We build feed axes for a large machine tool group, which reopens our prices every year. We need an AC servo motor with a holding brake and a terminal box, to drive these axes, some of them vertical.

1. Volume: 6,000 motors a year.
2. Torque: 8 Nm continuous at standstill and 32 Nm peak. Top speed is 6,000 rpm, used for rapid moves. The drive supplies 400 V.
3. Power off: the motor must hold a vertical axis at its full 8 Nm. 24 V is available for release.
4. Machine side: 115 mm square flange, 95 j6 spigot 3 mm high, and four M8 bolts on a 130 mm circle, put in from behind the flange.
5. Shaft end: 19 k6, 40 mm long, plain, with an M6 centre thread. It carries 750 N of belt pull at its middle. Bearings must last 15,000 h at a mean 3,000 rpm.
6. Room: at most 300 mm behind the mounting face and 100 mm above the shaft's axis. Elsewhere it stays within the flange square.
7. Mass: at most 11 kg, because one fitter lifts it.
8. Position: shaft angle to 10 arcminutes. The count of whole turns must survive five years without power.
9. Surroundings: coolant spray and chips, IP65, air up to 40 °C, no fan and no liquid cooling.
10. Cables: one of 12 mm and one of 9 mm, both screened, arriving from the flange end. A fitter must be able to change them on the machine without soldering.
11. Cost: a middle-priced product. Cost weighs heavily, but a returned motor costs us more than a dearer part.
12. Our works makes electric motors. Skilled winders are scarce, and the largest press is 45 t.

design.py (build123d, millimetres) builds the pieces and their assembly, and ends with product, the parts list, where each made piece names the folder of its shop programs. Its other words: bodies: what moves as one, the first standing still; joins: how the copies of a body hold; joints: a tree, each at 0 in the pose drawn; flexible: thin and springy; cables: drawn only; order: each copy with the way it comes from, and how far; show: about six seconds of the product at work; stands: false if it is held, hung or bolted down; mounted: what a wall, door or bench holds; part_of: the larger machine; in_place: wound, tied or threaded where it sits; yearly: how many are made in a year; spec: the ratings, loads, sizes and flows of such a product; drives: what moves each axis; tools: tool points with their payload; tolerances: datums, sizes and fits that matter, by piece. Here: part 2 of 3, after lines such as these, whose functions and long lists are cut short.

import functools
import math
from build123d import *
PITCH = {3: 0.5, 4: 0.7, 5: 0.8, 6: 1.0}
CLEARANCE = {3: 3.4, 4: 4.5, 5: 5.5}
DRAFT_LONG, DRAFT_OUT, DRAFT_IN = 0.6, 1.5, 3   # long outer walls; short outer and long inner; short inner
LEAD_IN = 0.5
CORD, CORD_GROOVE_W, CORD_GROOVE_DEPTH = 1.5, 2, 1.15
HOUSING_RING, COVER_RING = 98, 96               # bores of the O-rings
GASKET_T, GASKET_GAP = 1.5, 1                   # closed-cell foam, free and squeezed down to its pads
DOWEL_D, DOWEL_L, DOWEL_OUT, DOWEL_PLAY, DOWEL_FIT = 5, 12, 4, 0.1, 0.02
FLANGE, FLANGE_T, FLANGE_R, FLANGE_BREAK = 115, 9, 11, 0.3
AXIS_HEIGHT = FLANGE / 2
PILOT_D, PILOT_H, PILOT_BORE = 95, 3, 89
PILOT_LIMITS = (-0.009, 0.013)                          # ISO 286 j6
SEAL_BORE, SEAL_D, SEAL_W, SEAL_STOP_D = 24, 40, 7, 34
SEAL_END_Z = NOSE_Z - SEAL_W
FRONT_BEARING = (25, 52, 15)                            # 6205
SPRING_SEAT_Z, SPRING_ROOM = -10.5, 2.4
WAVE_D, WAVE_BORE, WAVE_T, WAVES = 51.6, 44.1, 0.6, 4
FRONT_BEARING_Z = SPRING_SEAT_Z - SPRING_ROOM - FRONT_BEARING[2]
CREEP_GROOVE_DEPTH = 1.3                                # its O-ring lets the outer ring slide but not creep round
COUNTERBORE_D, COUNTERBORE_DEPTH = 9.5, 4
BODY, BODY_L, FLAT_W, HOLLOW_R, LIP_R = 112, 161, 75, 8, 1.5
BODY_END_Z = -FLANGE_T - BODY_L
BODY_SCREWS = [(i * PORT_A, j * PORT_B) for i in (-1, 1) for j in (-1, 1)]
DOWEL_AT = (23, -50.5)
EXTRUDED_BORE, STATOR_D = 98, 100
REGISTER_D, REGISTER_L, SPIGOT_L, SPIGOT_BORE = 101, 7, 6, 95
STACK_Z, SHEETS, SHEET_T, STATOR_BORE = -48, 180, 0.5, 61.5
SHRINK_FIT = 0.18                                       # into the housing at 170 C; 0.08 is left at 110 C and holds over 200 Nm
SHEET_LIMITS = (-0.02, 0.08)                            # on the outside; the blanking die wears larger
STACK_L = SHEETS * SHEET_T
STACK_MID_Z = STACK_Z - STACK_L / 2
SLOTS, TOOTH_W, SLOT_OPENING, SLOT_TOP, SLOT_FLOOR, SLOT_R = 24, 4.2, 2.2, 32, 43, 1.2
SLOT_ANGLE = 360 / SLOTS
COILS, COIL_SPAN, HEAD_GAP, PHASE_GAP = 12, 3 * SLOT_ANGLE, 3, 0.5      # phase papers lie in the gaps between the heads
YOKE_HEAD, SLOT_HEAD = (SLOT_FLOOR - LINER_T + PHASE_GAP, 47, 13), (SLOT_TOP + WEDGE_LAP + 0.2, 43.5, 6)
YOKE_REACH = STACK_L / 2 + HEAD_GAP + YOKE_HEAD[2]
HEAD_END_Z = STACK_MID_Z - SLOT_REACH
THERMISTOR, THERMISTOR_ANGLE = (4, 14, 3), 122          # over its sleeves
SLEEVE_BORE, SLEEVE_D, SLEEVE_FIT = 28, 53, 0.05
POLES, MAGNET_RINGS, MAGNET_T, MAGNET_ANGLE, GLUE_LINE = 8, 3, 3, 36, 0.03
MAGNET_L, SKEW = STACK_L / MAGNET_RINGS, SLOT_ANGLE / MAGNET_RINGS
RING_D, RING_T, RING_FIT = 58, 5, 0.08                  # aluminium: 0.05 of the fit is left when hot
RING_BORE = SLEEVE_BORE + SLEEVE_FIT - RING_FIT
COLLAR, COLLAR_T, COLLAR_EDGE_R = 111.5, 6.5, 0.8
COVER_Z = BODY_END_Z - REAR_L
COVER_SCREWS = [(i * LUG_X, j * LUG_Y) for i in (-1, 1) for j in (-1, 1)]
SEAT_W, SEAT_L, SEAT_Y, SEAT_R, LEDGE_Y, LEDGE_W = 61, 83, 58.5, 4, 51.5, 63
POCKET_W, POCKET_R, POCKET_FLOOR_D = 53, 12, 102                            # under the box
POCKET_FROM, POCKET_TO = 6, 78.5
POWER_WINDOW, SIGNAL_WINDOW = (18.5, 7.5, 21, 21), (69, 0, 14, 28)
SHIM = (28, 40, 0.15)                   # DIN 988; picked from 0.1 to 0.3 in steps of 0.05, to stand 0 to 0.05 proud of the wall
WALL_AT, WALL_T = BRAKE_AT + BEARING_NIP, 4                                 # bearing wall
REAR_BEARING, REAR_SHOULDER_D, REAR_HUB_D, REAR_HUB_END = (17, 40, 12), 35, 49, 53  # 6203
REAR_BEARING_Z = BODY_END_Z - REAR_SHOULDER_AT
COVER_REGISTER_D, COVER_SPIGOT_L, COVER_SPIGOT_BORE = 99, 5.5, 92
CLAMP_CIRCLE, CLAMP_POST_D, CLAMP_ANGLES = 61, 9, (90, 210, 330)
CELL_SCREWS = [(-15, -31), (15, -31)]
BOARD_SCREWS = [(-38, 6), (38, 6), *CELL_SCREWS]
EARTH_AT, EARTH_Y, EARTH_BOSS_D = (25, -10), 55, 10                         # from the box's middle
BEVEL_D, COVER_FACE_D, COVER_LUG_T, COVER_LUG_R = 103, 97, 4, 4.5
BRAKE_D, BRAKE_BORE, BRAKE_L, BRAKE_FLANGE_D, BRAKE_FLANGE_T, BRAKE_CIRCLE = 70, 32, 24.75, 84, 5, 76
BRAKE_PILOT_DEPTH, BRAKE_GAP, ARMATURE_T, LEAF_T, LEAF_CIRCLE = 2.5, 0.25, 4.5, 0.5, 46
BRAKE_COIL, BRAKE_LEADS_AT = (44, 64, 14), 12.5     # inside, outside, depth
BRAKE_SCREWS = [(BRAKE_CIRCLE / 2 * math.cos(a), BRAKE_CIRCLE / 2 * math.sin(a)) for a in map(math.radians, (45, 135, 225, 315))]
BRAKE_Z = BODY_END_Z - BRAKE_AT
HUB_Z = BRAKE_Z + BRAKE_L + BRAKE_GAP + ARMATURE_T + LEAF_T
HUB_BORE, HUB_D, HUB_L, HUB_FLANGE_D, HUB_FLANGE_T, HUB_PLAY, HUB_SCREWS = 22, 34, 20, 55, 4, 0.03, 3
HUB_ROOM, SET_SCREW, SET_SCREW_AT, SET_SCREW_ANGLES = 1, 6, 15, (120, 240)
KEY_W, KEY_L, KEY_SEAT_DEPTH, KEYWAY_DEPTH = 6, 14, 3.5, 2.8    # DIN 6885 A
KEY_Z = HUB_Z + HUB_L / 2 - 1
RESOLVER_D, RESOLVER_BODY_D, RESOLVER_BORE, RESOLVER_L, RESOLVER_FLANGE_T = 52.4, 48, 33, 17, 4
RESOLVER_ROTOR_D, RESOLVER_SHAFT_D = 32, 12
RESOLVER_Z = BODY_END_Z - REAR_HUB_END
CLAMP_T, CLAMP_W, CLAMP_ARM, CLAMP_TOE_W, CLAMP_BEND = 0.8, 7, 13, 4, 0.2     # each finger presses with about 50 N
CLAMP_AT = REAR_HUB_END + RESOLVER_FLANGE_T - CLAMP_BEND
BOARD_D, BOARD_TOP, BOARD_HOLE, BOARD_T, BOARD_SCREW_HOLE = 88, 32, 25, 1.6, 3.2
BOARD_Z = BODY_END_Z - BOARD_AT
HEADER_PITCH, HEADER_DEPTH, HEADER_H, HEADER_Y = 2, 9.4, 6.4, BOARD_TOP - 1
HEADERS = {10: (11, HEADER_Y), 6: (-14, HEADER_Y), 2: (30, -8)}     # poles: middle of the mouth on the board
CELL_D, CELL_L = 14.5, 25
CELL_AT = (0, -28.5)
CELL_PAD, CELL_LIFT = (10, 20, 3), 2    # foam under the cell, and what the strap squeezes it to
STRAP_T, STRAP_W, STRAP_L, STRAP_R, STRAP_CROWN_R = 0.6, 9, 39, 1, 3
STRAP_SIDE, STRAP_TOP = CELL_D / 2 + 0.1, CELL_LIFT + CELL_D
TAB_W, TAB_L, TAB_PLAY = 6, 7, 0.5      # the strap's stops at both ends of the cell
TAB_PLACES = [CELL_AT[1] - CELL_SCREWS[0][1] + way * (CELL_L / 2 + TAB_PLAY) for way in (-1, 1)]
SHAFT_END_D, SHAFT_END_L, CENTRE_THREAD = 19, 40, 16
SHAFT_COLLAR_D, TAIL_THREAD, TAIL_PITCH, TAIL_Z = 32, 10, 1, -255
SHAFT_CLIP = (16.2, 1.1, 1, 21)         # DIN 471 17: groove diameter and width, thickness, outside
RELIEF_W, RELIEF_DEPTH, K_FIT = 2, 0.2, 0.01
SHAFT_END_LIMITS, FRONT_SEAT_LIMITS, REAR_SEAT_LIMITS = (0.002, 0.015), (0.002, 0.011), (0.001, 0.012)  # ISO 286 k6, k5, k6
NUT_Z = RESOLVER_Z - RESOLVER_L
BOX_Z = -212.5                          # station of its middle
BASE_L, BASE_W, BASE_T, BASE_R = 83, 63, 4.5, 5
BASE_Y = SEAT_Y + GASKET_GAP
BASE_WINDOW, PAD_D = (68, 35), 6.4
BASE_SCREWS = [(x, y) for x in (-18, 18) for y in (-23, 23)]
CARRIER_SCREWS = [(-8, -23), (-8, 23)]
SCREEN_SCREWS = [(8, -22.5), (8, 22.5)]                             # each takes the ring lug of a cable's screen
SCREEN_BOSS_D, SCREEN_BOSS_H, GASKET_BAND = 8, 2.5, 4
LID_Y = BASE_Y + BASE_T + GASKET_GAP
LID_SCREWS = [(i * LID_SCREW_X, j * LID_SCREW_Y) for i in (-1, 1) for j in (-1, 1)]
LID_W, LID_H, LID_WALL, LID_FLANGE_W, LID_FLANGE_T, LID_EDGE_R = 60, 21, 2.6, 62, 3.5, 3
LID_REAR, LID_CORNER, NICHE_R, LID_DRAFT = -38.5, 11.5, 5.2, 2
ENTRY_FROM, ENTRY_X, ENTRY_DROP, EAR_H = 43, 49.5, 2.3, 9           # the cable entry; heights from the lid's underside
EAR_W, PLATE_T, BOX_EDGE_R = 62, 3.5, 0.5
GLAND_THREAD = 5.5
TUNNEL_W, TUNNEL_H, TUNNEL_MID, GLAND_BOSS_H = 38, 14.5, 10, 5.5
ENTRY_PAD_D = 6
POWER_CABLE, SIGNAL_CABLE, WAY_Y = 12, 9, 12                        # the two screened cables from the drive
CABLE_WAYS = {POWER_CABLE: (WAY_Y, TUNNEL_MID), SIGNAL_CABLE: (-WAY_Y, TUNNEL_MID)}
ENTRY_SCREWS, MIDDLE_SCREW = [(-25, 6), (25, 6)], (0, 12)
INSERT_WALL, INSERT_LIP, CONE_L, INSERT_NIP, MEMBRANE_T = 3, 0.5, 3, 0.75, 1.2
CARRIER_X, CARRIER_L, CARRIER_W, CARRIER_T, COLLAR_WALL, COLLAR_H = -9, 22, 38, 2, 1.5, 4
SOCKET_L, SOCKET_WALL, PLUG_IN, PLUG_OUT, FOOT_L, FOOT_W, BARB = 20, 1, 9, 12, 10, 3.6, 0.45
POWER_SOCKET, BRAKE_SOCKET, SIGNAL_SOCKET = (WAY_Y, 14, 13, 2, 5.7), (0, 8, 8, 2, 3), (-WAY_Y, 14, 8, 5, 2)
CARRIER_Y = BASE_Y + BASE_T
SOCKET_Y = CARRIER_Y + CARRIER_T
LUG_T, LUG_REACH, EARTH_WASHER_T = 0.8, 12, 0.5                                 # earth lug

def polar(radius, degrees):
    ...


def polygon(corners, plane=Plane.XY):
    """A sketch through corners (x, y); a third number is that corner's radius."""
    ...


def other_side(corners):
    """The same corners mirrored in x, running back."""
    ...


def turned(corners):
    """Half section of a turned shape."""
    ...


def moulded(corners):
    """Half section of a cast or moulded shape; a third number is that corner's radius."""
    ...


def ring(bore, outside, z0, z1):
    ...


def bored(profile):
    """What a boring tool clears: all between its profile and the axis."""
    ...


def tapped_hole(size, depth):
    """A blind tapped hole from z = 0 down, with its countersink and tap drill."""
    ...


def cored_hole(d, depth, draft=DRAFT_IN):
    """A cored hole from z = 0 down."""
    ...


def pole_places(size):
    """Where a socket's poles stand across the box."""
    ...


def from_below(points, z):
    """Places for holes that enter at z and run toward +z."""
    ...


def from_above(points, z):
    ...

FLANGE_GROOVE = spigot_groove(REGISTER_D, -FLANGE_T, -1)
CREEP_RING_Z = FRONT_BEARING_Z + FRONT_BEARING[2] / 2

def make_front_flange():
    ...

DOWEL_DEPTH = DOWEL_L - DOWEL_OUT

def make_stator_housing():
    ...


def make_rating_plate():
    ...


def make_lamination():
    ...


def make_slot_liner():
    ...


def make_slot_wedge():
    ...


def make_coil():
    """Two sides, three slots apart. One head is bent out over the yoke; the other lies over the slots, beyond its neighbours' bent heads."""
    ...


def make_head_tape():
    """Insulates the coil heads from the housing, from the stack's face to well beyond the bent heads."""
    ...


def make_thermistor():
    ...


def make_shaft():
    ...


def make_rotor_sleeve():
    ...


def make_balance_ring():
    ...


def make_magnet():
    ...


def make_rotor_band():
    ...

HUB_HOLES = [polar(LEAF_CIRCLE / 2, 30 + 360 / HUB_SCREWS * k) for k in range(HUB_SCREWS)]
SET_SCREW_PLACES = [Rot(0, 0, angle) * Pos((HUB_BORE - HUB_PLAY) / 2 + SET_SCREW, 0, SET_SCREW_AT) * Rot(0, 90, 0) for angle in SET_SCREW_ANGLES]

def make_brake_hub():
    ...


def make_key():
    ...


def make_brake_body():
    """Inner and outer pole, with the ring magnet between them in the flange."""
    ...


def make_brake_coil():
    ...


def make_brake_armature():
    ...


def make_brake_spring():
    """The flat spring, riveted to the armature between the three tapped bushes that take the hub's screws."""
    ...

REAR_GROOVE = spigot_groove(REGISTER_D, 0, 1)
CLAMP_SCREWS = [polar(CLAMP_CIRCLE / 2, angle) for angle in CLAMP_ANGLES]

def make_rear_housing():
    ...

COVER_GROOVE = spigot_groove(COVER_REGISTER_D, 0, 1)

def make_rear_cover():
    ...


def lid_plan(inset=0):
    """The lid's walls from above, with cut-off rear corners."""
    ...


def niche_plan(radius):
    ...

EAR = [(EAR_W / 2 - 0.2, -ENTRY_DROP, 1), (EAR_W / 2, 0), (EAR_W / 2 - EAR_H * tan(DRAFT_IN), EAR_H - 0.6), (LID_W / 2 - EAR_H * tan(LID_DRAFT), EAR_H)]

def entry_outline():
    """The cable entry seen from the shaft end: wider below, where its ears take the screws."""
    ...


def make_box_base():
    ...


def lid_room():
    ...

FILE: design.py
@functools.cache
def lid_tunnel():
    with BuildPart() as tunnel:
        with BuildSketch(Plane.YZ.offset(ENTRY_X)):
            with Locations((0, TUNNEL_MID)):
                RectangleRounded(TUNNEL_W, TUNNEL_H, 4)
        extrude(amount=ENTRY_FROM - ENTRY_X - 7, taper=DRAFT_IN)
    return tunnel.part


def lid_flange():
    half, rear = LID_FLANGE_W / 2, 0.3 - BASE_L / 2
    with BuildPart() as flange:
        extrude(polygon([(rear, -half, BASE_R), (ENTRY_X, -half), (ENTRY_X, half), (rear, half, BASE_R)]), LID_FLANGE_T, taper=DRAFT_IN + 1)
        fillet(flange.edges().group_by(Axis.Z)[-1].sort_by(Axis.X)[:-1], BOX_EDGE_R)
    return flange.part


@functools.cache
def box_lid_casting():
    with BuildPart() as lid:
        extrude(lid_plan(), LID_H, taper=LID_DRAFT)
        fillet(lid.edges().group_by(Axis.Z)[-1].sort_by(Axis.X)[:-1], LID_EDGE_R)
        add(lid_flange())
        extrude(polygon(EAR + other_side(EAR), Plane.YZ.offset(ENTRY_FROM)), ENTRY_X - ENTRY_FROM)
        split(bisect_by=Plane.YZ.offset(ENTRY_X), keep=Keep.BOTTOM)
        extrude(Plane.XY.offset(LID_FLANGE_T) * niche_plan(NICHE_R - 0.3), LID_H, taper=-LID_DRAFT, mode=Mode.SUBTRACT)
        add(lid_room(), mode=Mode.SUBTRACT)
        add(lid_tunnel(), mode=Mode.SUBTRACT)
    return lid.part


def make_box_lid():
    with BuildPart() as lid:
        add(box_lid_casting())
        with Locations(LID_SCREWS):
            Hole(CLEARANCE[3] / 2)
        with Locations(Plane.YZ.offset(ENTRY_X)):
            with Locations(ENTRY_SCREWS):
                Hole(1.5, ENTRY_X - ENTRY_FROM + 3)
    return lid.part


def entry_plate():
    with BuildPart() as plate:
        extrude(entry_outline(), PLATE_T, taper=DRAFT_IN + 1)
        fillet(plate.edges().group_by(Axis.Z)[-1], BOX_EDGE_R)
    return plate.part


def cone_seat(cable):
    """Half of an insert's room, from the face between the two plates down."""
    wide, narrow = cable + 2 * INSERT_WALL + 0.2, cable + 2 * INSERT_LIP + 0.2
    with BuildPart() as seat:
        revolve(bored([(wide, 0), (narrow, -CONE_L), (narrow - 0.1, -PLATE_T)]), Axis.Z)
    return seat.part


@functools.cache
def gland_plate_casting():
    with BuildPart() as plate:
        add(entry_plate())
        with BuildSketch():
            with Locations(MIDDLE_SCREW):
                Circle(3.5)
        extrude(amount=-GLAND_BOSS_H, taper=DRAFT_IN + 1)
        # pads that limit the gasket's squeeze
        with BuildSketch():
            with Locations(ENTRY_SCREWS):
                Circle(ENTRY_PAD_D / 2)
        extrude(amount=-GASKET_GAP, taper=5)
        for cable, way in CABLE_WAYS.items():
            with Locations(from_above([way], PLATE_T)):
                add(cone_seat(cable), mode=Mode.SUBTRACT)
        with Locations(from_above(ENTRY_SCREWS, PLATE_T)):
            add(cored_hole(CLEARANCE[3] + 0.8, PLATE_T + GASKET_GAP, 5), mode=Mode.SUBTRACT)
    return plate.part


def make_gland_plate():
    with BuildPart() as plate:
        add(gland_plate_casting())
        with Locations(from_above([MIDDLE_SCREW], PLATE_T)):
            add(tapped_hole(3, GLAND_THREAD), mode=Mode.SUBTRACT)
    return plate.part


def make_clamp_plate():
    with BuildPart() as plate:
        add(entry_plate())
        for cable, way in CABLE_WAYS.items():
            with Locations(from_below([way], 0)):
                add(cone_seat(cable), mode=Mode.SUBTRACT)
        with Locations(from_above([*ENTRY_SCREWS, MIDDLE_SCREW], PLATE_T)):
            add(cored_hole(CLEARANCE[3] + 0.6, PLATE_T, 5), mode=Mode.SUBTRACT)
    return plate.part


def insert(cable):
    """A double cone, drawn free, that grips and seals a cable of that size. Its membrane closes the way until the cable is fitted."""
    wide, narrow, top = cable + 2 * INSERT_WALL, cable + 2 * INSERT_LIP, INSERT_NIP + PLATE_T
    with BuildPart() as rubber:
        revolve(moulded([(cable, -INSERT_NIP - CONE_L), (narrow, -INSERT_NIP - CONE_L), (wide, -INSERT_NIP), (wide, INSERT_NIP), (narrow, INSERT_NIP + CONE_L),
                         (narrow - 0.1, top), (0, top), (0, top - MEMBRANE_T), (cable, top - MEMBRANE_T, 0.5)]), Axis.Z)
    return rubber.part


def make_cable_insert():
    return insert(POWER_CABLE)


def make_signal_insert():
    return insert(SIGNAL_CABLE)


def make_seat_gasket():
    """It runs inside the lid's screw holes, which drain to the outside; four eyes on the base's pads locate it."""
    with BuildPart() as gasket:
        with BuildSketch():
            with Locations((BODY_END_Z - BOX_Z - (POCKET_FROM + POCKET_TO) / 2, 0)):
                RectangleRounded(POCKET_TO - POCKET_FROM + 2 * GASKET_BAND, SEAT_W - 0.4, POCKET_R + GASKET_BAND)
                RectangleRounded(POCKET_TO - POCKET_FROM, POCKET_W, POCKET_R, mode=Mode.SUBTRACT)
            with Locations(BASE_SCREWS):
                Circle(PAD_D / 2 + GASKET_BAND - 0.5)
                Circle(PAD_D / 2 + 0.2, mode=Mode.SUBTRACT)
        extrude(amount=GASKET_T)
    return gasket.part


def make_lid_gasket():
    with BuildPart() as gasket:
        with BuildSketch():
            RectangleRounded(BASE_L - 1, LID_FLANGE_W - 0.4, BASE_R)
            with Locations([(x + math.copysign(3, x), y + math.copysign(3, y)) for x, y in LID_SCREWS]):
                RectangleRounded(PAD_D + 6.4, PAD_D + 6.4, PAD_D / 2 + 0.2, mode=Mode.SUBTRACT)
            half, rear, front = LID_W / 2 - LID_WALL, LID_REAR + LID_WALL, ENTRY_FROM - 5.5
            side = [(front, half - 9, 1), (front - 7, half - 7, 3), (front - 9, half, 1), (rear + 10, half, 2), (rear, half - 10, 2)]
            add(polygon(side + [(x, -y, r) for x, y, r in side[::-1]]), mode=Mode.SUBTRACT)
        extrude(amount=GASKET_T)
    return gasket.part


def make_entry_gasket():
    with BuildPart() as gasket:
        with BuildSketch():
            add(entry_outline())
            with Locations((0, TUNNEL_MID)):
                RectangleRounded(TUNNEL_W - 1, TUNNEL_H, 4, mode=Mode.SUBTRACT)
            with Locations([(x + math.copysign(4, x), y) for x, y in ENTRY_SCREWS]):
                SlotCenterToCenter(8, ENTRY_PAD_D + 0.6, mode=Mode.SUBTRACT)
        extrude(amount=GASKET_T)
    return gasket.part


SOCKETS = (POWER_SOCKET, BRAKE_SOCKET, SIGNAL_SOCKET)
FOOT_PLACES = [(-SOCKET_L / 2, size[0]) for size in SOCKETS]


def make_terminal_carrier():
    """A bridge over the base's window; the leads rise behind it, and the sockets' feet snap into its three collars."""
    with BuildPart() as carrier:
        with BuildSketch():
            with Locations((CARRIER_X, 0)):
                RectangleRounded(CARRIER_L, CARRIER_W, 2)
            with Locations((CARRIER_SCREWS[0][0], 0)):
                SlotCenterToCenter(2 * CARRIER_SCREWS[1][1], 7.5, rotation=90)
        extrude(amount=CARRIER_T)
        with BuildSketch():
            with Locations(FOOT_PLACES):
                RectangleRounded(FOOT_L + 2 * COLLAR_WALL + 0.2, FOOT_W + 2 * COLLAR_WALL + 0.2, 1.5)
        extrude(amount=-COLLAR_H, taper=1)
        with BuildSketch(Plane.XY.offset(-COLLAR_H)):
            with Locations(FOOT_PLACES):
                Rectangle(FOOT_L + 0.1, FOOT_W + 0.1)
        extrude(amount=COLLAR_H + CARRIER_T, taper=-0.6, mode=Mode.SUBTRACT)
        with Locations(CARRIER_SCREWS):
            Hole(CLEARANCE[3] / 2)
    return carrier.part


def mouth(size, play=0):
    """A socket's mouth at x = 0, coded by a cut-off corner."""
    half, low, high = size[1] / 2 - SOCKET_WALL - play, SOCKET_WALL + play, size[2] - SOCKET_WALL - play
    return polygon([(-half, low), (half, low), (half, high - 1), (half - 1, high), (-half, high)], Plane.YZ)


def contacts(size, across):
    _, _, high, poles, pitch = size
    with BuildSketch() as grid:
        with Locations((0, high / 2)):
            with GridLocations(pitch, pitch, poles, 2):
                Rectangle(across, across)
    return Plane.YZ.offset(-PLUG_IN) * grid.sketch


def socket(size):
    """Ends the motor's own leads. It lies on z = 0, on a split foot whose barbs catch under the carrier's collar; a ramp on top takes the plug's latch."""
    _, wide, high, *_ = size
    catch, leg = -CARRIER_T - COLLAR_H - 0.05, FOOT_W / 2
    foot = [(leg, 0), (leg, catch), (leg + BARB, catch), (leg - 0.2, catch - 2), (leg - 1, catch - 2), (leg - 1, 0)]
    with BuildPart() as body:
        Box(SOCKET_L, wide, high, align=(Align.MAX, Align.CENTER, Align.MIN))
        for corners in (foot, other_side(foot)):
            extrude(polygon(corners, Plane.YZ.offset(-SOCKET_L / 2)), FOOT_L / 2, both=True)
        extrude(polygon([(-3, high), (-0.5, high), (-3, high + 0.7)], Plane.XZ), 1.5, both=True)
        extrude(mouth(size), PLUG_IN, (-1, 0, 0), mode=Mode.SUBTRACT)
        extrude(contacts(size, 0.6), PLUG_IN - 2, (1, 0, 0))
    return body.part


def plug(size):
    """Comes with the motor; the crimped cores of a cable click into it once the cable is through its way."""
    high = size[2]
    latch = [(PLUG_OUT, high - SOCKET_WALL - 1), (PLUG_OUT, high + 1.8), (-5, high + 1.8), (-5, high + 0.8), (-3.6, high + 0.15), (-3.1, high + 0.15),
             (-3.1, high + 0.8), (PLUG_OUT - 3, high + 0.8), (PLUG_OUT - 3, high - SOCKET_WALL - 1)]
    with BuildPart() as body:
        extrude(mouth(size, 0.05), PLUG_IN, (-1, 0, 0))
        extrude(mouth(size, 0.05), PLUG_OUT, (1, 0, 0))
        extrude(polygon(latch, Plane.XZ), 1.5, both=True)
        extrude(contacts(size, 0.7), PLUG_IN + PLUG_OUT, (1, 0, 0), mode=Mode.SUBTRACT)
    return body.part


def make_power_socket():
    return socket(POWER_SOCKET)


def make_brake_socket():
    return socket(BRAKE_SOCKET)


def make_signal_socket():
    return socket(SIGNAL_SOCKET)


def make_power_plug():
    return plug(POWER_SOCKET)


def make_brake_plug():
    return plug(BRAKE_SOCKET)


def make_feedback_plug():
    return plug(SIGNAL_SOCKET)


def make_earth_lug():
    with BuildPart() as lug:
        with BuildSketch():
            Circle(4)
            Rectangle(LUG_REACH, 3.6, align=(Align.MIN, Align.CENTER))
            Circle(2.15, mode=Mode.SUBTRACT)
        extrude(amount=LUG_T)
        with BuildSketch(Plane.YZ.offset(LUG_REACH)):
            with Locations((0, 1.9)):
                Circle(1.7)
        extrude(amount=-6)
    return lug.part


# ================================================================ feedback
def make_resolver_stator():
    with BuildPart() as stator:
        revolve(turned([(RESOLVER_BORE + 8, 0), (RESOLVER_D, 0, LEAD_IN), (RESOLVER_D, -RESOLVER_FLANGE_T), (RESOLVER_BODY_D, -RESOLVER_FLANGE_T),
                        (RESOLVER_BODY_D, -RESOLVER_L, LEAD_IN), (RESOLVER_BORE, -RESOLVER_L), (RESOLVER_BORE, -2), (RESOLVER_BORE + 8, -2)]), Axis.Z)
    return stator.part


def make_resolver_rotor():
    with BuildPart() as rotor:
        revolve(turned([(RESOLVER_SHAFT_D, 0, 0.3), (20, 0), (20, -2), (RESOLVER_ROTOR_D, -2), (RESOLVER_ROTOR_D, -RESOLVER_L), (RESOLVER_SHAFT_D, -RESOLVER_L)]), Axis.Z)
    return rotor.part


CLAMP_TOE = [(math.sqrt((RESOLVER_BODY_D / 2 + 0.4) ** 2 - y ** 2) - CLAMP_CIRCLE / 2, y, 0.8) for y in (CLAMP_ARM, CLAMP_ARM - CLAMP_TOE_W)]
CLAMP_OUTLINE = [(-CLAMP_W / 2, -CLAMP_W / 2, 3), (CLAMP_W / 2, -CLAMP_W / 2, 3), (CLAMP_W / 2, CLAMP_ARM, 5), *CLAMP_TOE, (-CLAMP_W / 2, CLAMP_ARM - CLAMP_TOE_W, 1.5)]


def make_resolver_clamp():
    """A spring finger, screwed flat on its post; the resolver's flange stands higher and bends its toe up."""
    with BuildPart() as clamp:
        extrude(polygon(CLAMP_OUTLINE), CLAMP_T)
        Hole(CLEARANCE[3] / 2)
    return clamp.part


def make_feedback_board():
    with BuildPart() as board:
        with BuildSketch():
            Circle(BOARD_D / 2)
            split(bisect_by=Plane.ZX.offset(BOARD_TOP), keep=Keep.BOTTOM)
            Circle(BOARD_HOLE / 2, mode=Mode.SUBTRACT)
            with Locations(BOARD_SCREWS):
                Circle(BOARD_SCREW_HOLE / 2, mode=Mode.SUBTRACT)
        extrude(amount=BOARD_T)
    return board.part


def header(poles):
    """A keyed side-entry header with its plug in it; the mouth is at y = 0 and looks along +y."""
    wide = (poles + 2) * HEADER_PITCH
    with BuildPart() as pair:
        Box(wide, HEADER_DEPTH, HEADER_H, align=(Align.CENTER, Align.MAX, Align.MIN))
        with Locations((0, 0, 0.5)):
            Box(wide - 0.6, 2, HEADER_H - 0.8, align=(Align.CENTER, Align.MIN, Align.MIN))
        with Locations((0, -2, HEADER_H)):
            Box(wide - 4, 4, 1, mode=Mode.SUBTRACT)
    return pair.part


def make_signal_plug():
    return header(10)


def make_resolver_plug():
    return header(6)


def make_cell_plug():
    return header(2)


def make_lithium_cell():
    with BuildPart() as cell:
        revolve(turned([(0, -CELL_L / 2), (CELL_D, -CELL_L / 2, 0.5), (CELL_D, CELL_L / 2, 0.5), (0, CELL_L / 2)]), Axis.Z)
    return cell.part


def make_cell_pad():
    with BuildPart() as pad:
        with BuildSketch():
            RectangleRounded(*CELL_PAD[:2], 1.5)
        extrude(amount=CELL_PAD[2])
    return pad.part


def make_cell_clamp():
    """A strap under the board's two lower screws; it presses the cell into its pad, and a tab at each end keeps it from sliding."""
    under = [(STRAP_L / 2, 0), (STRAP_SIDE, 0, STRAP_R + STRAP_T), (STRAP_SIDE, STRAP_TOP, STRAP_CROWN_R)]
    over = [(STRAP_SIDE + STRAP_T, STRAP_TOP + STRAP_T, STRAP_CROWN_R + STRAP_T), (STRAP_SIDE + STRAP_T, STRAP_T, STRAP_R), (STRAP_L / 2, STRAP_T)]
    (a, b), tip, crown = TAB_PLACES, STRAP_TOP - TAB_L, STRAP_TOP + STRAP_T
    tabs = [(a, tip), (a, STRAP_TOP, STRAP_R), (b, STRAP_TOP, STRAP_R), (b, tip),
            (b + STRAP_T, tip), (b + STRAP_T, crown, STRAP_R + STRAP_T), (a - STRAP_T, crown, STRAP_R + STRAP_T), (a - STRAP_T, tip)]
    with BuildPart() as strap:
        extrude(polygon(under + other_side(under) + other_side(over) + over, Plane.XZ), STRAP_W / 2, both=True)
        extrude(polygon(tabs, Plane.YZ), TAB_W / 2, both=True)
        with Locations([(x, 0) for x, _ in CELL_SCREWS]):
            Hole(CLEARANCE[3] / 2)
    return strap.part


# ================================================================ standard parts
def screw(size, length, head_d, head_h, key, domed=False):
    with BuildPart() as part:
        head = [(head_d, head_h * 0.45), (head_d * 0.85, head_h * 0.8), (head_d * 0.57, head_h)] if domed else [(head_d, head_h, size / 10)]
        revolve(turned([(0, -length), (size, -length, size * 0.12), (size, 0), (head_d, 0), *head, (0, head_h)]), Axis.Z)
        with BuildSketch(Plane.XY.offset(head_h)):
            if domed:
                Rectangle(key, key / 4)
                Rectangle(key / 4, key)
            else:
                RegularPolygon(key / 2, 6, major_radius=False)
        extrude(amount=-head_h * 0.6, mode=Mode.SUBTRACT)
    return part.part


def make_body_screw():
    return screw(5, 16, 8.5, 3.5, 4)


def make_cover_screw():
    return screw(4, 12, 7, 2.8, 2.5)


def make_base_screw():
    return screw(4, 12, 7, 4, 3)


def make_brake_screw():
    return screw(4, 8, 7, 4, 3)


def make_earth_screw():
    return screw(4, 8, 8, 3.1, 4.4, domed=True)


def make_pan_screw():
    return screw(3, 8, 5.6, 2.4, 3, domed=True)


def make_carrier_screw():
    return screw(3, 6, 5.6, 2.4, 3, domed=True)


def make_small_screw():
    return screw(3, 8, 5.5, 3, 2.5)


def make_entry_screw():
    return screw(3, 14, 5.5, 3, 2.5)


def make_set_screw():
    with BuildPart() as part:
        revolve(turned([(0, -SET_SCREW), (SET_SCREW, -SET_SCREW, 0.6), (SET_SCREW, 0), (0, 0)]), Axis.Z)
        with BuildSketch():
            RegularPolygon(SET_SCREW / 4, 6, major_radius=False)
        extrude(amount=-2.4, mode=Mode.SUBTRACT)
    return part.part


def make_dowel():
    with BuildPart() as part:
        revolve(turned([(0, 0), (DOWEL_D, 0, LEAD_IN), (DOWEL_D, DOWEL_L, LEAD_IN), (0, DOWEL_L)]), Axis.Z)
    return part.part


def make_earth_washer():
    # its teeth are drawn flat
    with BuildPart() as washer:
        revolve(ring(4.3, 8, 0, EARTH_WASHER_T), Axis.Z)
    return washer.part


def make_tail_washer():
    with BuildPart() as washer:
        revolve(ring(10.5, 20, 0, 2), Axis.Z)
    return washer.part


def make_tail_nut():
    with BuildPart() as nut:
        with BuildSketch():
            RegularPolygon(8, 6, major_radius=False)
        extrude(amount=11.4)
        revolve(turned([(TAIL_THREAD, 0), (19, 0, 1.5), (19, 8.4, 1.5), (15, 8.4), (15, 11.4, 1), (TAIL_THREAD, 11.4)]), Axis.Z, mode=Mode.INTERSECT)
    return nut.part

def bearing_ring(size, outer):
    # shields and the row of balls are drawn as one with the outer ring
    bore, outside, width = size
    parting, row, ball = bore + 0.32 * (outside - bore), (bore + outside) / 4, 0.145 * (outside - bore)
    with BuildPart() as race:
        if outer:
            revolve(turned([(parting + 0.2, 0.3), (outside - 6, 0.3), (outside - 6, 0), (outside, 0, LEAD_IN), (outside, width, LEAD_IN),
                            (outside - 6, width), (outside - 6, width - 0.3), (parting + 0.2, width - 0.3)]), Axis.Z)
        else:
            revolve(turned([(bore, 0, 0.3), (parting, 0), (parting, width), (bore, width, 0.3)]), Axis.Z)
        with Locations((0, 0, width / 2)):
            Torus(row, ball if outer else ball + 0.05, mode=Mode.ADD if outer else Mode.SUBTRACT)
    return race.part


def make_front_inner_ring():
    return bearing_ring(FRONT_BEARING, False)


def make_front_outer_ring():
    return bearing_ring(FRONT_BEARING, True)


def make_rear_inner_ring():
    return bearing_ring(REAR_BEARING, False)


def make_rear_outer_ring():
    return bearing_ring(REAR_BEARING, True)


def make_bearing_shim():
    with BuildPart() as shim:
        revolve(ring(*SHIM[:2], 0, SHIM[2]), Axis.Z)
    return shim.part


def make_wave_spring():
    """Drawn 0.2 higher than its room; free, it is 1.2 higher."""
    rise = (SPRING_ROOM + 0.2 - WAVE_T) / 2
    with BuildPart() as spring:
        rims = [Edge.make_spline([Vector(*polar(d / 2, a), rise * (1 + math.cos(math.radians(WAVES * a)))) for a in range(0, 360, 9)], periodic=True)
                for d in (WAVE_BORE, WAVE_D)]
        add(Solid.extrude(Face.make_surface_from_curves(*rims), (0, 0, WAVE_T)))
    return spring.part


def retaining_ring(inside, outside, thick, eyes_on):
    with BuildPart() as clip:
        with BuildSketch():
            Circle(outside / 2)
            Circle(inside / 2, mode=Mode.SUBTRACT)
            Rectangle(outside, 2, align=(Align.MIN, Align.CENTER), mode=Mode.SUBTRACT)
            with Locations([(math.sqrt(eyes_on ** 2 / 4 - 2.6 ** 2), y) for y in (-2.6, 2.6)]):
                Circle(0.7, mode=Mode.SUBTRACT)
        extrude(amount=-thick)
    return clip.part


def make_shaft_clip():
    return retaining_ring(SHAFT_CLIP[0], SHAFT_CLIP[3], SHAFT_CLIP[2], SHAFT_CLIP[3] - 2.4)


def make_shaft_seal():
    """Its back is at z = 0. It is fitted with the sprung lip outward, so that oil or coolant presses the lip shut."""
    with BuildPart() as seal:
        revolve(turned([(SEAL_BORE + 1, 0), (SEAL_D + 0.2, 0, 0.4), (SEAL_D + 0.2, -SEAL_W, 0.6), (SEAL_D - 3.5, -SEAL_W), (SEAL_D - 3.5, -1.8),
                        (SEAL_BORE + 4, -1.8), (SEAL_BORE + 4.5, -6), (SEAL_BORE + 1.5, -6), (SEAL_BORE - 0.3, -5), (SEAL_BORE + 1, -2.5)]), Axis.Z)
    return seal.part


def o_ring(register):
    """As fitted: stretched by under 1 % and squeezed by 23 % between its groove's floor and the register."""
    with BuildPart() as cord:
        Torus((register - CORD_GROOVE_DEPTH) / 2, CORD / 2)
    return cord.part


def make_housing_o_ring():
    return o_ring(REGISTER_D)


def make_cover_o_ring():
    return o_ring(COVER_REGISTER_D)


def make_bearing_o_ring():
    """As fitted: squeezed by 13 % between its groove's floor and the front bearing."""
    with BuildPart() as cord:
        Torus((FRONT_BEARING[1] + CREEP_GROOVE_DEPTH) / 2, CORD / 2)
    return cord.part


# ================================================================ places
MOTOR = Location(Plane((0, 0, AXIS_HEIGHT), x_dir=(0, 1, 0), z_dir=(1, 0, 0)))
REARWARD = Rot(0, 180, 0)
BOARD_FACE_Z = BOARD_Z - BOARD_T
GLAND_X = ENTRY_X + GASKET_GAP
EARTH_POINTS = [(EARTH_Y + LUG_T, EARTH_AT), *[(CARRIER_Y + SCREEN_BOSS_H, point) for point in SCREEN_SCREWS]]
SQUEEZE = (GASKET_T - GASKET_GAP) / 2
YOKE_HEAD_R, SLOT_HEAD_R = sum(YOKE_HEAD[:2]) / 2, sum(SLOT_HEAD[:2]) / 2
SLOT_PLACES = [SLOT_ANGLE * (k + 0.5) for k in range(SLOTS)]


def at(z, point=(0, 0), angle=0):
    """On the motor's axis, or beside it, at station z."""
    return MOTOR * Pos(*point, z) * Rot(0, 0, angle)


def on_board(point=(0, 0), height=0):
    """On the board's parts side, which looks to the rear."""
    return at(BOARD_FACE_Z - height) * REARWARD * Pos(*point)


def in_box(level, point=(0, 0)):
    return Pos(BOX_Z + point[0], point[1], AXIS_HEIGHT + level)


def on_entry(x, point=(0, 0)):
    return at(BOX_Z + x, (point[0], LID_Y + point[1]))


def coil_place(k):
    """Every other coil is turned end for end: the even ones have their bent head in front, the odd ones behind."""
    return at(STACK_MID_Z, angle=360 / COILS * k) * Rot(180 * (1 - k % 2), 0, 0)


if __name__ == "__main__":
    lamination, liner, wedge, coil, magnet = make_lamination(), make_slot_liner(), make_slot_wedge(), make_coil(), make_magnet()
    body_screw, pan_screw, small_screw, dowel = make_body_screw(), make_pan_screw(), make_small_screw(), make_dowel()
    cover_screw, base_screw, brake_screw, entry_screw = make_cover_screw(), make_base_screw(), make_brake_screw(), make_entry_screw()
    balance_ring, housing_o_ring, clamp, set_screw = make_balance_ring(), make_housing_o_ring(), make_resolver_clamp(), make_set_screw()
    head_tape, carrier_screw, earth_washer, earth_screw = make_head_tape(), make_carrier_screw(), make_earth_washer(), make_earth_screw()
    assembly = Compound(children=[
        at(0) * make_front_flange(),  # Front flange-1
        at(-FLANGE_T) * make_stator_housing(),  # Stator housing-1
        at(BODY_END_Z) * make_rear_housing(),  # Rear housing-1
        at(COVER_Z) * make_rear_cover(),  # Rear cover-1
        at(STACK_MID_Z, (BODY / 2, 0)) * Rot(0, 90, 0) * make_rating_plate(),  # Rating plate-1
        *[at(z - DOWEL_L, DOWEL_AT) * dowel for z in (DOWEL_OUT - FLANGE_T, BODY_END_Z + DOWEL_DEPTH)],  # Dowel
        *[at(-COUNTERBORE_DEPTH, p) * body_screw for p in BODY_SCREWS],  # Body screw
        *[at(BODY_END_Z - COLLAR_T, p) * REARWARD * body_screw for p in BODY_SCREWS],  # Body screw
        *[at(COVER_Z - COVER_LUG_T, p) * REARWARD * cover_screw for p in COVER_SCREWS],  # Cover screw
        at(sum(FLANGE_GROOVE[1:]) / 2) * housing_o_ring,  # Housing O-ring-1
        at(BODY_END_Z + sum(REAR_GROOVE[1:]) / 2) * housing_o_ring,  # Housing O-ring-2
        at(COVER_Z + sum(COVER_GROOVE[1:]) / 2) * make_cover_o_ring(),  # Cover O-ring-1
        at(CREEP_RING_Z) * make_bearing_o_ring(),  # Bearing O-ring-1
        at(SEAL_END_Z) * REARWARD * make_shaft_seal(),  # Shaft seal-1
        at(SPRING_SEAT_Z - SPRING_ROOM - 0.1) * make_wave_spring(),  # Wave spring-1
        at(FRONT_BEARING_Z) * make_front_inner_ring(),  # Front inner ring-1
        at(FRONT_BEARING_Z) * make_front_outer_ring(),  # Front outer ring-1
        at(REAR_BEARING_Z) * make_rear_inner_ring(),  # Rear inner ring-1
        at(REAR_BEARING_Z) * make_rear_outer_ring(),  # Rear outer ring-1
        at(REAR_BEARING_Z + REAR_BEARING[2]) * make_bearing_shim(),  # Bearing shim-1
        at(REAR_BEARING_Z) * make_shaft_clip(),  # Shaft clip-1
        *[at(STACK_Z - SHEET_T * (k + 1)) * lamination for k in range(SHEETS)],  # Lamination
        *[at(STACK_MID_Z, angle=a) * liner for a in SLOT_PLACES],  # Slot liner
        *[at(STACK_MID_Z, angle=a) * wedge for a in SLOT_PLACES],  # Slot wedge
        *[coil_place(k) * coil for k in range(COILS)],  # Coil
        *[at(z) * head_tape for z in (STACK_Z, HEAD_END_Z)],  # Head tape
        at(HEAD_END_Z, polar(SLOT_HEAD_R, THERMISTOR_ANGLE), THERMISTOR_ANGLE) * make_thermistor(),  # Thermistor-1
        at(0) * make_shaft(),  # Shaft-1
        at(STACK_Z - STACK_L) * make_rotor_sleeve(),  # Rotor sleeve-1
        *[at(z) * balance_ring for z in (STACK_Z, STACK_Z - STACK_L - RING_T)],  # Balance ring
        *[at(STACK_Z - MAGNET_L * (j + 1), angle=360 / POLES * k + SKEW * j) * magnet for j in range(MAGNET_RINGS) for k in range(POLES)],  # Magnet
        at(STACK_Z - STACK_L) * make_rotor_band(),  # Rotor band-1
        at(KEY_Z, (0, HUB_BORE / 2 - KEY_SEAT_DEPTH), 90) * Rot(0, 90, 0) * make_key(),  # Key-1
        at(HUB_Z, angle=90) * make_brake_hub(),  # Brake hub-1
        *[at(HUB_Z, angle=90) * place * set_screw for place in SET_SCREW_PLACES],  # Set screw
        at(HUB_Z - LEAF_T, angle=90) * make_brake_spring(),  # Brake spring-1
        at(HUB_Z - LEAF_T - ARMATURE_T, angle=90) * make_brake_armature(),  # Brake armature-1
        at(BRAKE_Z) * make_brake_body(),  # Brake body-1
        at(BRAKE_Z) * make_brake_coil(),  # Brake coil-1
        *[at(HUB_Z + HUB_FLANGE_T, angle=90) * Pos(*p) * small_screw for p in HUB_HOLES],  # Small screw
        *[at(BODY_END_Z - WALL_AT - WALL_T, p) * REARWARD * brake_screw for p in BRAKE_SCREWS],  # Brake screw
        at(RESOLVER_Z) * make_resolver_stator(),  # Resolver stator-1
        at(RESOLVER_Z) * make_resolver_rotor(),  # Resolver rotor-1
        at(NUT_Z - 2) * make_tail_washer(),  # Tail washer-1
        at(NUT_Z - 2) * REARWARD * make_tail_nut(),  # Tail nut-1
        *[at(BODY_END_Z - CLAMP_AT - CLAMP_T, p, a) * clamp for p, a in zip(CLAMP_SCREWS, CLAMP_ANGLES)],  # Resolver clamp
        *[at(BODY_END_Z - CLAMP_AT - CLAMP_T, p) * REARWARD * small_screw for p in CLAMP_SCREWS],  # Small screw
        on_board(height=-BOARD_T) * make_feedback_board(),  # Feedback board-1
        on_board(HEADERS[10]) * make_signal_plug(),  # Signal plug-1
        on_board(HEADERS[6]) * make_resolver_plug(),  # Resolver plug-1
        on_board(HEADERS[2]) * Rot(0, 0, 180) * make_cell_plug(),  # Cell plug-1
        on_board(CELL_AT) * make_cell_pad(),  # Cell pad-1
        on_board(CELL_AT, CELL_LIFT + CELL_D / 2) * Rot(90, 0, 0) * make_lithium_cell(),  # Lithium cell-1
        on_board((0, CELL_SCREWS[0][1])) * make_cell_clamp(),  # Cell clamp-1
        *[on_board(p, STRAP_T * (p in CELL_SCREWS)) * small_screw for p in BOARD_SCREWS],  # Small screw
        in_box(SEAT_Y - SQUEEZE) * make_seat_gasket(),  # Seat gasket-1
        in_box(BASE_Y) * make_box_base(),  # Box base-1
        *[in_box(CARRIER_Y, p) * base_screw for p in BASE_SCREWS],  # Base screw
        in_box(EARTH_Y, EARTH_AT) * Rot(0, 0, 180) * make_earth_lug(),  # Earth lug-1
        *[in_box(level, p) * earth_washer for level, p in EARTH_POINTS],  # Earth washer
        *[in_box(level + EARTH_WASHER_T, p) * earth_screw for level, p in EARTH_POINTS],  # Earth screw
        in_box(CARRIER_Y) * make_terminal_carrier(),  # Terminal carrier-1
        *[in_box(SOCKET_Y, p) * carrier_screw for p in CARRIER_SCREWS],  # Carrier screw
        in_box(SOCKET_Y, (0, POWER_SOCKET[0])) * make_power_socket(),  # Power socket-1
        in_box(SOCKET_Y, (0, BRAKE_SOCKET[0])) * make_brake_socket(),  # Brake socket-1
        in_box(SOCKET_Y, (0, SIGNAL_SOCKET[0])) * make_signal_socket(),  # Signal socket-1
        in_box(SOCKET_Y, (0, POWER_SOCKET[0])) * make_power_plug(),  # Power plug-1
        in_box(SOCKET_Y, (0, BRAKE_SOCKET[0])) * make_brake_plug(),  # Brake plug-1
        in_box(SOCKET_Y, (0, SIGNAL_SOCKET[0])) * make_feedback_plug(),  # Feedback plug-1
        in_box(CARRIER_Y - SQUEEZE) * make_lid_gasket(),  # Lid gasket-1
        in_box(LID_Y) * make_box_lid(),  # Box lid-1
        *[in_box(LID_Y + LID_FLANGE_T, p) * pan_screw for p in LID_SCREWS],  # Pan screw
        on_entry(ENTRY_X - SQUEEZE) * make_entry_gasket(),  # Entry gasket-1
        on_entry(GLAND_X) * make_gland_plate(),  # Gland plate-1
        on_entry(GLAND_X + PLATE_T, CABLE_WAYS[POWER_CABLE]) * make_cable_insert(),  # Cable insert-1
        on_entry(GLAND_X + PLATE_T, CABLE_WAYS[SIGNAL_CABLE]) * make_signal_insert(),  # Signal insert-1
        on_entry(GLAND_X + PLATE_T) * make_clamp_plate(),  # Clamp plate-1
        on_entry(GLAND_X + 2 * PLATE_T, MIDDLE_SCREW) * small_screw,  # Small screw-11
        *[on_entry(GLAND_X + 2 * PLATE_T, p) * entry_screw for p in ENTRY_SCREWS],  # Entry screw
    ])


# ================================================================ wiring
def wire(d, colour, *points, frame=MOTOR):
    """A lead through points (place, direction), given in a frame."""
    plane = Plane(frame)
    through = [["frame", list(plane.from_local_coords(p)), list((plane.from_local_coords(way) - plane.origin).normalized())] for p, way in points]
    return {"d": d, "finish": colour, "through": through}


UP, DOWN, FORWARD, BACK = (0, 1, 0), (0, -1, 0), (0, 0, 1), (0, 0, -1)
PLUG_Z = BOARD_FACE_Z - HEADER_H / 2
SOCKET_END_Z = BOX_Z - SOCKET_L
LOOP_Y = (54.9, 52.3)                   # the leads of a socket's lower and upper row run forward under the carrier at these levels
WINDOW_Z, WINDOW_Y, LEAD_BEND = BRAKE_Z + BRAKE_LEADS_AT, 46, 7.5
LEAD_SLOPE = 75                         # of the leads in the power window; it keeps them high over the brake's armature


def loop(size, column, row):
    """From a pole round behind the carrier: the slack that lets a socket be lifted out, and that lies outside the brake's room."""
    x, top = pole_places(size)[column], SOCKET_Y + size[2] / 2 + (row - 0.5) * size[4]
    radius = (top - LOOP_Y[row]) / 2
    return [((x, top, SOCKET_END_Z), BACK), ((x, top - radius, SOCKET_END_Z - radius), DOWN), ((x, LOOP_Y[row], SOCKET_END_Z), FORWARD)]


def through_window(x, z):
    """Down through the power window at z, and forward over the brake."""
    rise, reach = polar(LEAD_BEND, LEAD_SLOPE)
    middle, drop = WINDOW_Y + rise, LEAD_BEND - rise
    return [((x, middle + drop, z - reach), FORWARD), ((x, middle, z), (0, -reach, rise)), ((x, middle - drop, z + reach), FORWARD)]


def into_head(k, angle):
    """Into the rear head of coil k; a bent head is reached past the outside of its neighbours."""
    if k % 2:
        return [((*polar(YOKE_HEAD_R, angle), z), FORWARD) for z in (HEAD_END_Z, STACK_MID_Z - YOKE_REACH)]
    return [((*polar(SLOT_HEAD_R, angle), HEAD_END_Z), FORWARD)]


def phase_lead(k, angle, column, row, x, colour):
    return wire(2.4, colour, *loop(POWER_SOCKET, column, row), *through_window(x, WINDOW_Z + 1), *into_head(k, angle))


def earth_lead():
    level, lug = EARTH_Y + 1.9, BOX_Z + EARTH_AT[0] - LUG_REACH
    return wire(2.4, "#9acd32 plastic", *loop(POWER_SOCKET, 0, 0), ((pole_places(POWER_SOCKET)[0], level - 1, lug - 20), FORWARD),
                ((0, level + 1, lug - 10), (-1, 0, 0.1)), ((EARTH_AT[1], level, lug), FORWARD))


def coil_link(k):
    """From coil k to the next of its phase, round the outside of the front heads that lie over the slots."""
    bent, straight, way = (k + 3, k, -1) if k % 2 else (k, k + 3, 1)
    start, end, z = 360 / COILS * bent + 15 * way, 360 / COILS * straight - 15 * way, STACK_MID_Z + YOKE_REACH
    outside = YOKE_HEAD[1] - 1
    rise, radius = (1.8, SLOT_HEAD[1] + 0.9) if k % 2 else (5.2, outside)
    level, middle = z + rise, (start + end) / 2
    return wire(1.5, "white plastic", ((*polar(outside, start), z), (*polar(1, start + 90 * way), rise / 4)),
                ((*polar(radius, middle), level), (*polar(1, middle + 90 * way), 0)), ((*polar(SLOT_HEAD[1], end), level), (*polar(1, end + 110 * way), 0)))


def star_link(k, angle, to_angle, rise):
    """From the last coil of one phase to the star point on coil 0."""
    middle = (angle + to_angle) / 2
    out = [(place, BACK) for place, _ in into_head(k, angle)[::-1]]
    return wire(1.5, "white plastic", *out, ((*polar(SLOT_HEAD[1] - 2, middle), HEAD_END_Z - rise), (*polar(1, middle + math.copysign(100, to_angle - angle)), 0)),
                *into_head(0, to_angle))


def brake_lead(column, colour):
    x = pole_places(BRAKE_SOCKET)[column]
    return wire(1.4, colour, *loop(BRAKE_SOCKET, column, 1), ((x, LOOP_Y[1], WINDOW_Z - 5), FORWARD), ((x, LOOP_Y[1] - 5, WINDOW_Z), DOWN),
                ((x, BRAKE_D / 2 + 2, WINDOW_Z), DOWN), ((x, math.sqrt((BRAKE_COIL[1] / 2) ** 2 - x ** 2), WINDOW_Z), DOWN))


def thermistor_lead(column):
    x, place = pole_places(BRAKE_SOCKET)[column], polar(SLOT_HEAD_R, THERMISTOR_ANGLE + 4 - 8 * column)
    return wire(1.6, "yellow plastic", *loop(BRAKE_SOCKET, column, 0), *through_window(x + 1 + 0.8 * column, WINDOW_Z + 4), ((*place, HEAD_END_Z - THERMISTOR[2]), FORWARD))


def signal_lead():
    y, top, z = SIGNAL_SOCKET[0], SOCKET_Y + SIGNAL_SOCKET[2] / 2, BODY_END_Z - SIGNAL_WINDOW[0]
    return wire(1, "grey plastic", ((y, top, SOCKET_END_Z), BACK), ((y + 2, top - 9, z - 4), DOWN), ((y + 4, WINDOW_Y + 3, z + 3), DOWN),
                ((y + 2, WINDOW_Y - 4, z - 3), BACK), ((-HEADERS[10][0], HEADER_Y + 2, PLUG_Z), DOWN))


def resolver_pair(x, colour):
    z, edge = PLUG_Z + 11, HEADER_Y + 2
    return wire(1.5, colour, ((x, math.sqrt((RESOLVER_BODY_D / 2) ** 2 - x ** 2), z), UP), ((x, edge, z), UP),
                ((x, edge + 5.5, z - 5.5), BACK), ((x, edge, PLUG_Z), DOWN))


def cell_lead(side, colour):
    """It leaves the cell's sleeve sideways, away from the shaft's nut."""
    (x, y), start = HEADERS[2], CELL_AT[1] + CELL_L / 2 - 3 - side
    return wire(1, colour, ((CELL_D / 2, start, CELL_LIFT + CELL_D / 2), (1, 0, 0)), ((x - 6, y - 9 - side, 4), (1, 0, 0)),
                ((x + side, y - 2, HEADER_H / 2), UP), frame=on_board())


def copies(name, first, last=None):
    return [f"{name}-{k}" for k in (range(first, last + 1) if last else range(1, first + 1))]


def made(folder, material, finish, **more):
    return {"folder": folder, "material": material, "finish": finish, **more}


def low_head(size, length):
    return {"bought": f"DIN 7984 low head socket screw M{size}x{length}", "finish": "blackened steel", "material": "steel",
            "threads": [{"male": True, "d": size, "pitch": PITCH[size], "from": [0, 0, 0], "to": [0, 0, -length]}]}


def tapped(points, size, z0, z1):
    return [{"male": False, "d": size, "pitch": PITCH[size], "from": [*p, z0], "to": [*p, z1]} for p in points]


def held(d, z, size):
    """A round face of that diameter at z, held to an ISO 286 class or to limits on its size as drawn."""
    return {"at": [d / 2, 0, z], "size": size}


def k_seat(d, z, limits):
    """A seat on the shaft: it is drawn K_FIT over the size that its limits count from."""
    return held(d + K_FIT, z, [round(limit - K_FIT, 3) for limit in limits])


BRAKE = f"permanent magnet holding brake 10 Nm, 24 V DC 0.75 A, {BRAKE_FLANGE_D} flange, field part"
ARMATURE = f"armature with flat spring for the 10 Nm holding brake, {BRAKE_D} across"
RESOLVER = "frameless resolver size 21, 4 cycles, 7 V 10 kHz"
BLACK, DIE_CAST = "#1b1b1d paint", "aluminium A380"
FRONT, REAR, TOP, SIDE = [1, 0, 0], [-1, 0, 0], [0, 0, 1], [0, 1, 0]
LAMINATIONS, LINERS, WEDGES = copies("Lamination", SHEETS), copies("Slot liner", SLOTS), copies("Slot wedge", SLOTS)
WINDING, MAGNETS = copies("Coil", COILS), copies("Magnet", POLES * MAGNET_RINGS)
BOX_SOCKETS, BOX_PLUGS = ["Power socket-1", "Brake socket-1", "Signal socket-1"], ["Power plug-1", "Brake plug-1", "Feedback plug-1"]


def put(names, way, travel):
    return {"put": [names] if isinstance(names, str) else names, "from": way, "travel": travel}


product = {
    "name": "AC servo motor 8 Nm with holding brake and resolver, 115 mm frame",
    "yearly": 6000,
    "pieces": {
        "Front flange": made("front_flange", DIE_CAST, BLACK),
        "Stator housing": made("stator_housing", "aluminium 6063-T6", BLACK),
        "Rear housing": made("rear_housing", DIE_CAST, BLACK),
        "Rear cover": made("rear_cover", DIE_CAST, BLACK),
        "Box base": made("box_base", DIE_CAST, BLACK),
        "Box lid": made("box_lid", DIE_CAST, BLACK),
        "Gland plate": made("gland_plate", DIE_CAST, BLACK),
        "Clamp plate": made("clamp_plate", DIE_CAST, BLACK),
        "Cable insert": made("cable_insert", "rubber NBR", "black rubber"),
        "Signal insert": made("signal_insert", "rubber NBR", "black rubber"),
        "Seat gasket": made("seat_gasket", "foam", "black rubber"),
        "Lid gasket": made("lid_gasket", "foam", "black rubber"),
        "Entry gasket": made("entry_gasket", "foam", "black rubber"),
        "Cell pad": made("cell_pad", "foam", "black rubber"),
        "Terminal carrier": made("terminal_carrier", "PA6-GF30 V0", "grey plastic"),
        "Rating plate": made("rating_plate", "PET", "light grey plastic"),
        # non-oriented strip to EN 10106, insulated on both sides by a phosphate core plate
        "Lamination": made("lamination", "electrical steel M400-50A", "steel"),
        "Slot liner": made("slot_liner", "PET", "#e8dfc0 plastic"),
        "Slot wedge": made("slot_wedge", "PET", "#e8dfc0 plastic"),
        "Shaft": made("shaft", "steel C45", "steel"),
        "Rotor sleeve": made("rotor_sleeve", "structural steel S355", "steel"),
        "Balance ring": made("balance_ring", "aluminium 6061-T6", "aluminium"),
        "Brake hub": made("brake_hub", "stainless steel 303", "stainless steel"),
        "Resolver clamp": made("resolver_clamp", "stainless spring steel 301", "stainless steel", flexible=True),
        "Cell clamp": made("cell_clamp", "stainless steel 304", "stainless steel"),
        "Feedback board": made("feedback_board", "FR4", "green plastic"),
        # the wire is bought and wound here; a coil is drawn as one bundle, without the papers between the phases
        "Coil": {"bought": "enamelled copper winding wire 1.06 mm, class F, 27 turns", "material": "copper", "finish": "copper", "grams": 68},
        "Head tape": {"bought": "insulating tape of aramid fabric on polyimide film, 0.15 thick, class F, 6 kV, two layers", "material": "aramid fabric", "finish": "#e8dfc0 plastic", "grams": 2},
        "Thermistor": {"bought": "NTC winding thermistor 5 V 1 mA, 200 C, sensor and leads in double polyimide sleeves: reinforced insulation, tested at 4 kV",
                       "material": "polyimide", "finish": "yellow plastic", "grams": 0.4},
        # magnetised on the finished rotor, north and south in turn
        "Magnet": {"bought": "NdFeB arc magnet N38SH, R26.5 x 3 x 30, 36 degrees", "material": "NdFeB", "finish": "nickel", "grams": 11.7},
        "Rotor band": {"bought": "aramid roving in epoxy, wound band 0.5 thick", "material": "aramid fabric", "finish": "#c9a63c plastic", "grams": 11},
        # both bearings are shielded and greased for life, which their names leave out
        "Front inner ring": {"bought": "BEARING 6205"},
        "Front outer ring": {"bought": "BEARING 6205"},
        "Rear inner ring": {"bought": "BEARING 6203"},
        "Rear outer ring": {"bought": "BEARING 6203"},
        "Bearing shim": {"bought": f"DIN 988 shim ring {SHIM[0]} x {SHIM[1]} x {SHIM[2]}", "material": "steel", "finish": "steel"},
        "Wave spring": {"bought": "wave spring for a 52 bearing, 51.6 x 44.1 x 0.6, 4 waves, free height 3.6, 140 N at 2.4", "material": "spring steel", "finish": "blackened steel", "flexible": True},
        "Shaft clip": {"bought": "DIN 471 retaining ring 17 x 1", "material": "spring steel", "finish": "blackened steel", "flexible": True},
        "Shaft seal": {"bought": "radial shaft seal DIN 3760 A 24 x 40 x 7 FKM", "material": "rubber FKM", "finish": "#4a2c20 rubber", "grams": 9},
        "Housing O-ring": {"bought": f"ORING {HOUSING_RING}x{CORD}", "material": "rubber NBR"},
        "Cover O-ring": {"bought": f"ORING {COVER_RING}x{CORD}", "material": "rubber NBR"},
        "Bearing O-ring": {"bought": f"ORING {FRONT_BEARING[1]}x{CORD}", "material": "rubber FKM"},
        "Key": {"bought": "parallel key DIN 6885 A 6 x 6 x 14", "material": "steel C45", "finish": "steel"},
        # the brake is drawn released; without its 24 V the armature closes the gap and holds 10 Nm
        "Brake body": {"bought": BRAKE, "material": "steel", "finish": "zinc steel", "grams": 460, "threads": tapped(BRAKE_SCREWS, 4, 0, BRAKE_FLANGE_T)},
        "Brake coil": {"bought": BRAKE, "material": "copper", "finish": "#8a4a22 plastic", "grams": 130},
        "Brake armature": {"bought": ARMATURE, "material": "steel", "finish": "steel", "grams": 102},
        "Brake spring": {"bought": ARMATURE, "material": "spring steel", "finish": "blackened steel", "grams": 8, "threads": tapped(HUB_HOLES, 3, LEAF_T, 0.7 - ARMATURE_T)},
        "Resolver stator": {"bought": RESOLVER, "material": "steel", "finish": "stainless steel", "grams": 115},
        "Resolver rotor": {"bought": RESOLVER, "material": "steel", "finish": "steel", "grams": 75},
        "Lithium cell": {"bought": "primary lithium cell 1/2 AA 3.6 V 0.9 Ah, 130 C, with leads, not rechargeable", "material": "steel", "finish": "#5a3d8c plastic", "grams": 9},
        # only each header is soldered; its plug pulls out, and is drawn as one with it
        "Signal plug": {"bought": "Molex DuraClik connector, 10 poles, side entry header with plug, 3 A, 125 C", "material": "PBT-GF30", "finish": "white plastic", "grams": 2},
        "Resolver plug": {"bought": "Molex DuraClik connector, 6 poles, side entry header with plug, 3 A, 125 C", "material": "PBT-GF30", "finish": "white plastic", "grams": 1.4},
        "Cell plug": {"bought": "Molex DuraClik connector, 2 poles, side entry header with plug, 3 A, 125 C", "material": "PBT-GF30", "finish": "white plastic", "grams": 0.7},
        "Power socket": {"bought": "coded crimp socket with snap foot, 2 x 2 poles at 5.7, 600 V 20 A, 60 A peak, 120 C", "material": "PA6 V0", "finish": "green plastic", "grams": 6},
        "Brake socket": {"bought": "coded crimp socket with snap foot, 2 x 2 poles at 3, 250 V 5 A, 120 C", "material": "PA6 V0", "finish": "green plastic", "grams": 2},
        "Signal socket": {"bought": "coded crimp socket with snap foot, 2 x 5 poles at 2, 125 V 2 A, 120 C", "material": "PA6 V0", "finish": "green plastic", "grams": 3},
        "Power plug": {"bought": "coded crimp plug with latch, 2 x 2 poles at 5.7, 600 V 20 A, 60 A peak, 120 C", "material": "PA6 V0", "finish": "grey plastic", "grams": 4},
        "Brake plug": {"bought": "coded crimp plug with latch, 2 x 2 poles at 3, 250 V 5 A, 120 C", "material": "PA6 V0", "finish": "grey plastic", "grams": 1},
        "Feedback plug": {"bought": "coded crimp plug with latch, 2 x 5 poles at 2, 125 V 2 A, 120 C", "material": "PA6 V0", "finish": "grey plastic", "grams": 2},
        "Earth lug": {"bought": "ring terminal DIN 46234 M4, 2.5 mm2, protective earth", "material": "copper", "finish": "tin"},
        "Earth washer": {"bought": "serrated lock washer DIN 6798 A 4.3", "material": "spring steel", "finish": "zinc steel"},
        "Dowel": {"bought": "ISO2338 5x12"},
        # all screws but those of lid, cable entry and earth are set with threadlocker, which is not listed as a join
        "Body screw": low_head(5, 16),
        "Cover screw": low_head(4, 12),
        "Base screw": {"bought": "ISO4762 M4x12"},
        "Brake screw": {"bought": "ISO4762 M4x8"},
        "Set screw": {"bought": f"ISO4026 M{SET_SCREW}x{SET_SCREW}"},
        "Earth screw": {"bought": "ISO7045 M4x8"},
        "Pan screw": {"bought": "ISO7045 M3x8", "finish": "blackened steel"},
        "Carrier screw": {"bought": "ISO7045 M3x6"},
        "Small screw": {"bought": "ISO4762 M3x8", "finish": "blackened steel"},
        "Entry screw": {"bought": "ISO4762 M3x14", "finish": "blackened steel"},
        "Tail washer": {"bought": "ISO7089 M10"},
        "Tail nut": {"bought": "ISO10511 M10x1"},
    },

    # spigot, shaft end, bearing seats, and the shrink fits that alone hold stator, sleeve and rings
    "tolerances": {
        "Front flange": {"features": [held(PILOT_D, PILOT_H / 2, list(PILOT_LIMITS))]},
        "Stator housing": {"features": [held(STATOR_D, STACK_MID_Z + FLANGE_T, "H7")]},
        "Lamination": {"features": [held(STATOR_D + SHRINK_FIT, SHEET_T / 2, list(SHEET_LIMITS))]},
        "Shaft": {"features": [k_seat(SHAFT_END_D, SHAFT_END_L / 2, SHAFT_END_LIMITS),
                               k_seat(FRONT_BEARING[0], FRONT_BEARING_Z + FRONT_BEARING[2] / 2, FRONT_SEAT_LIMITS),
                               k_seat(REAR_BEARING[0], REAR_BEARING_Z + REAR_BEARING[2] / 2, REAR_SEAT_LIMITS),
                               held(SLEEVE_BORE + SLEEVE_FIT, STACK_MID_Z, "js6")]},
        "Rotor sleeve": {"features": [held(SLEEVE_BORE, STACK_L / 2, "H7")]},
        "Balance ring": {"features": [held(RING_BORE, RING_T / 2, "H7")]},
    },
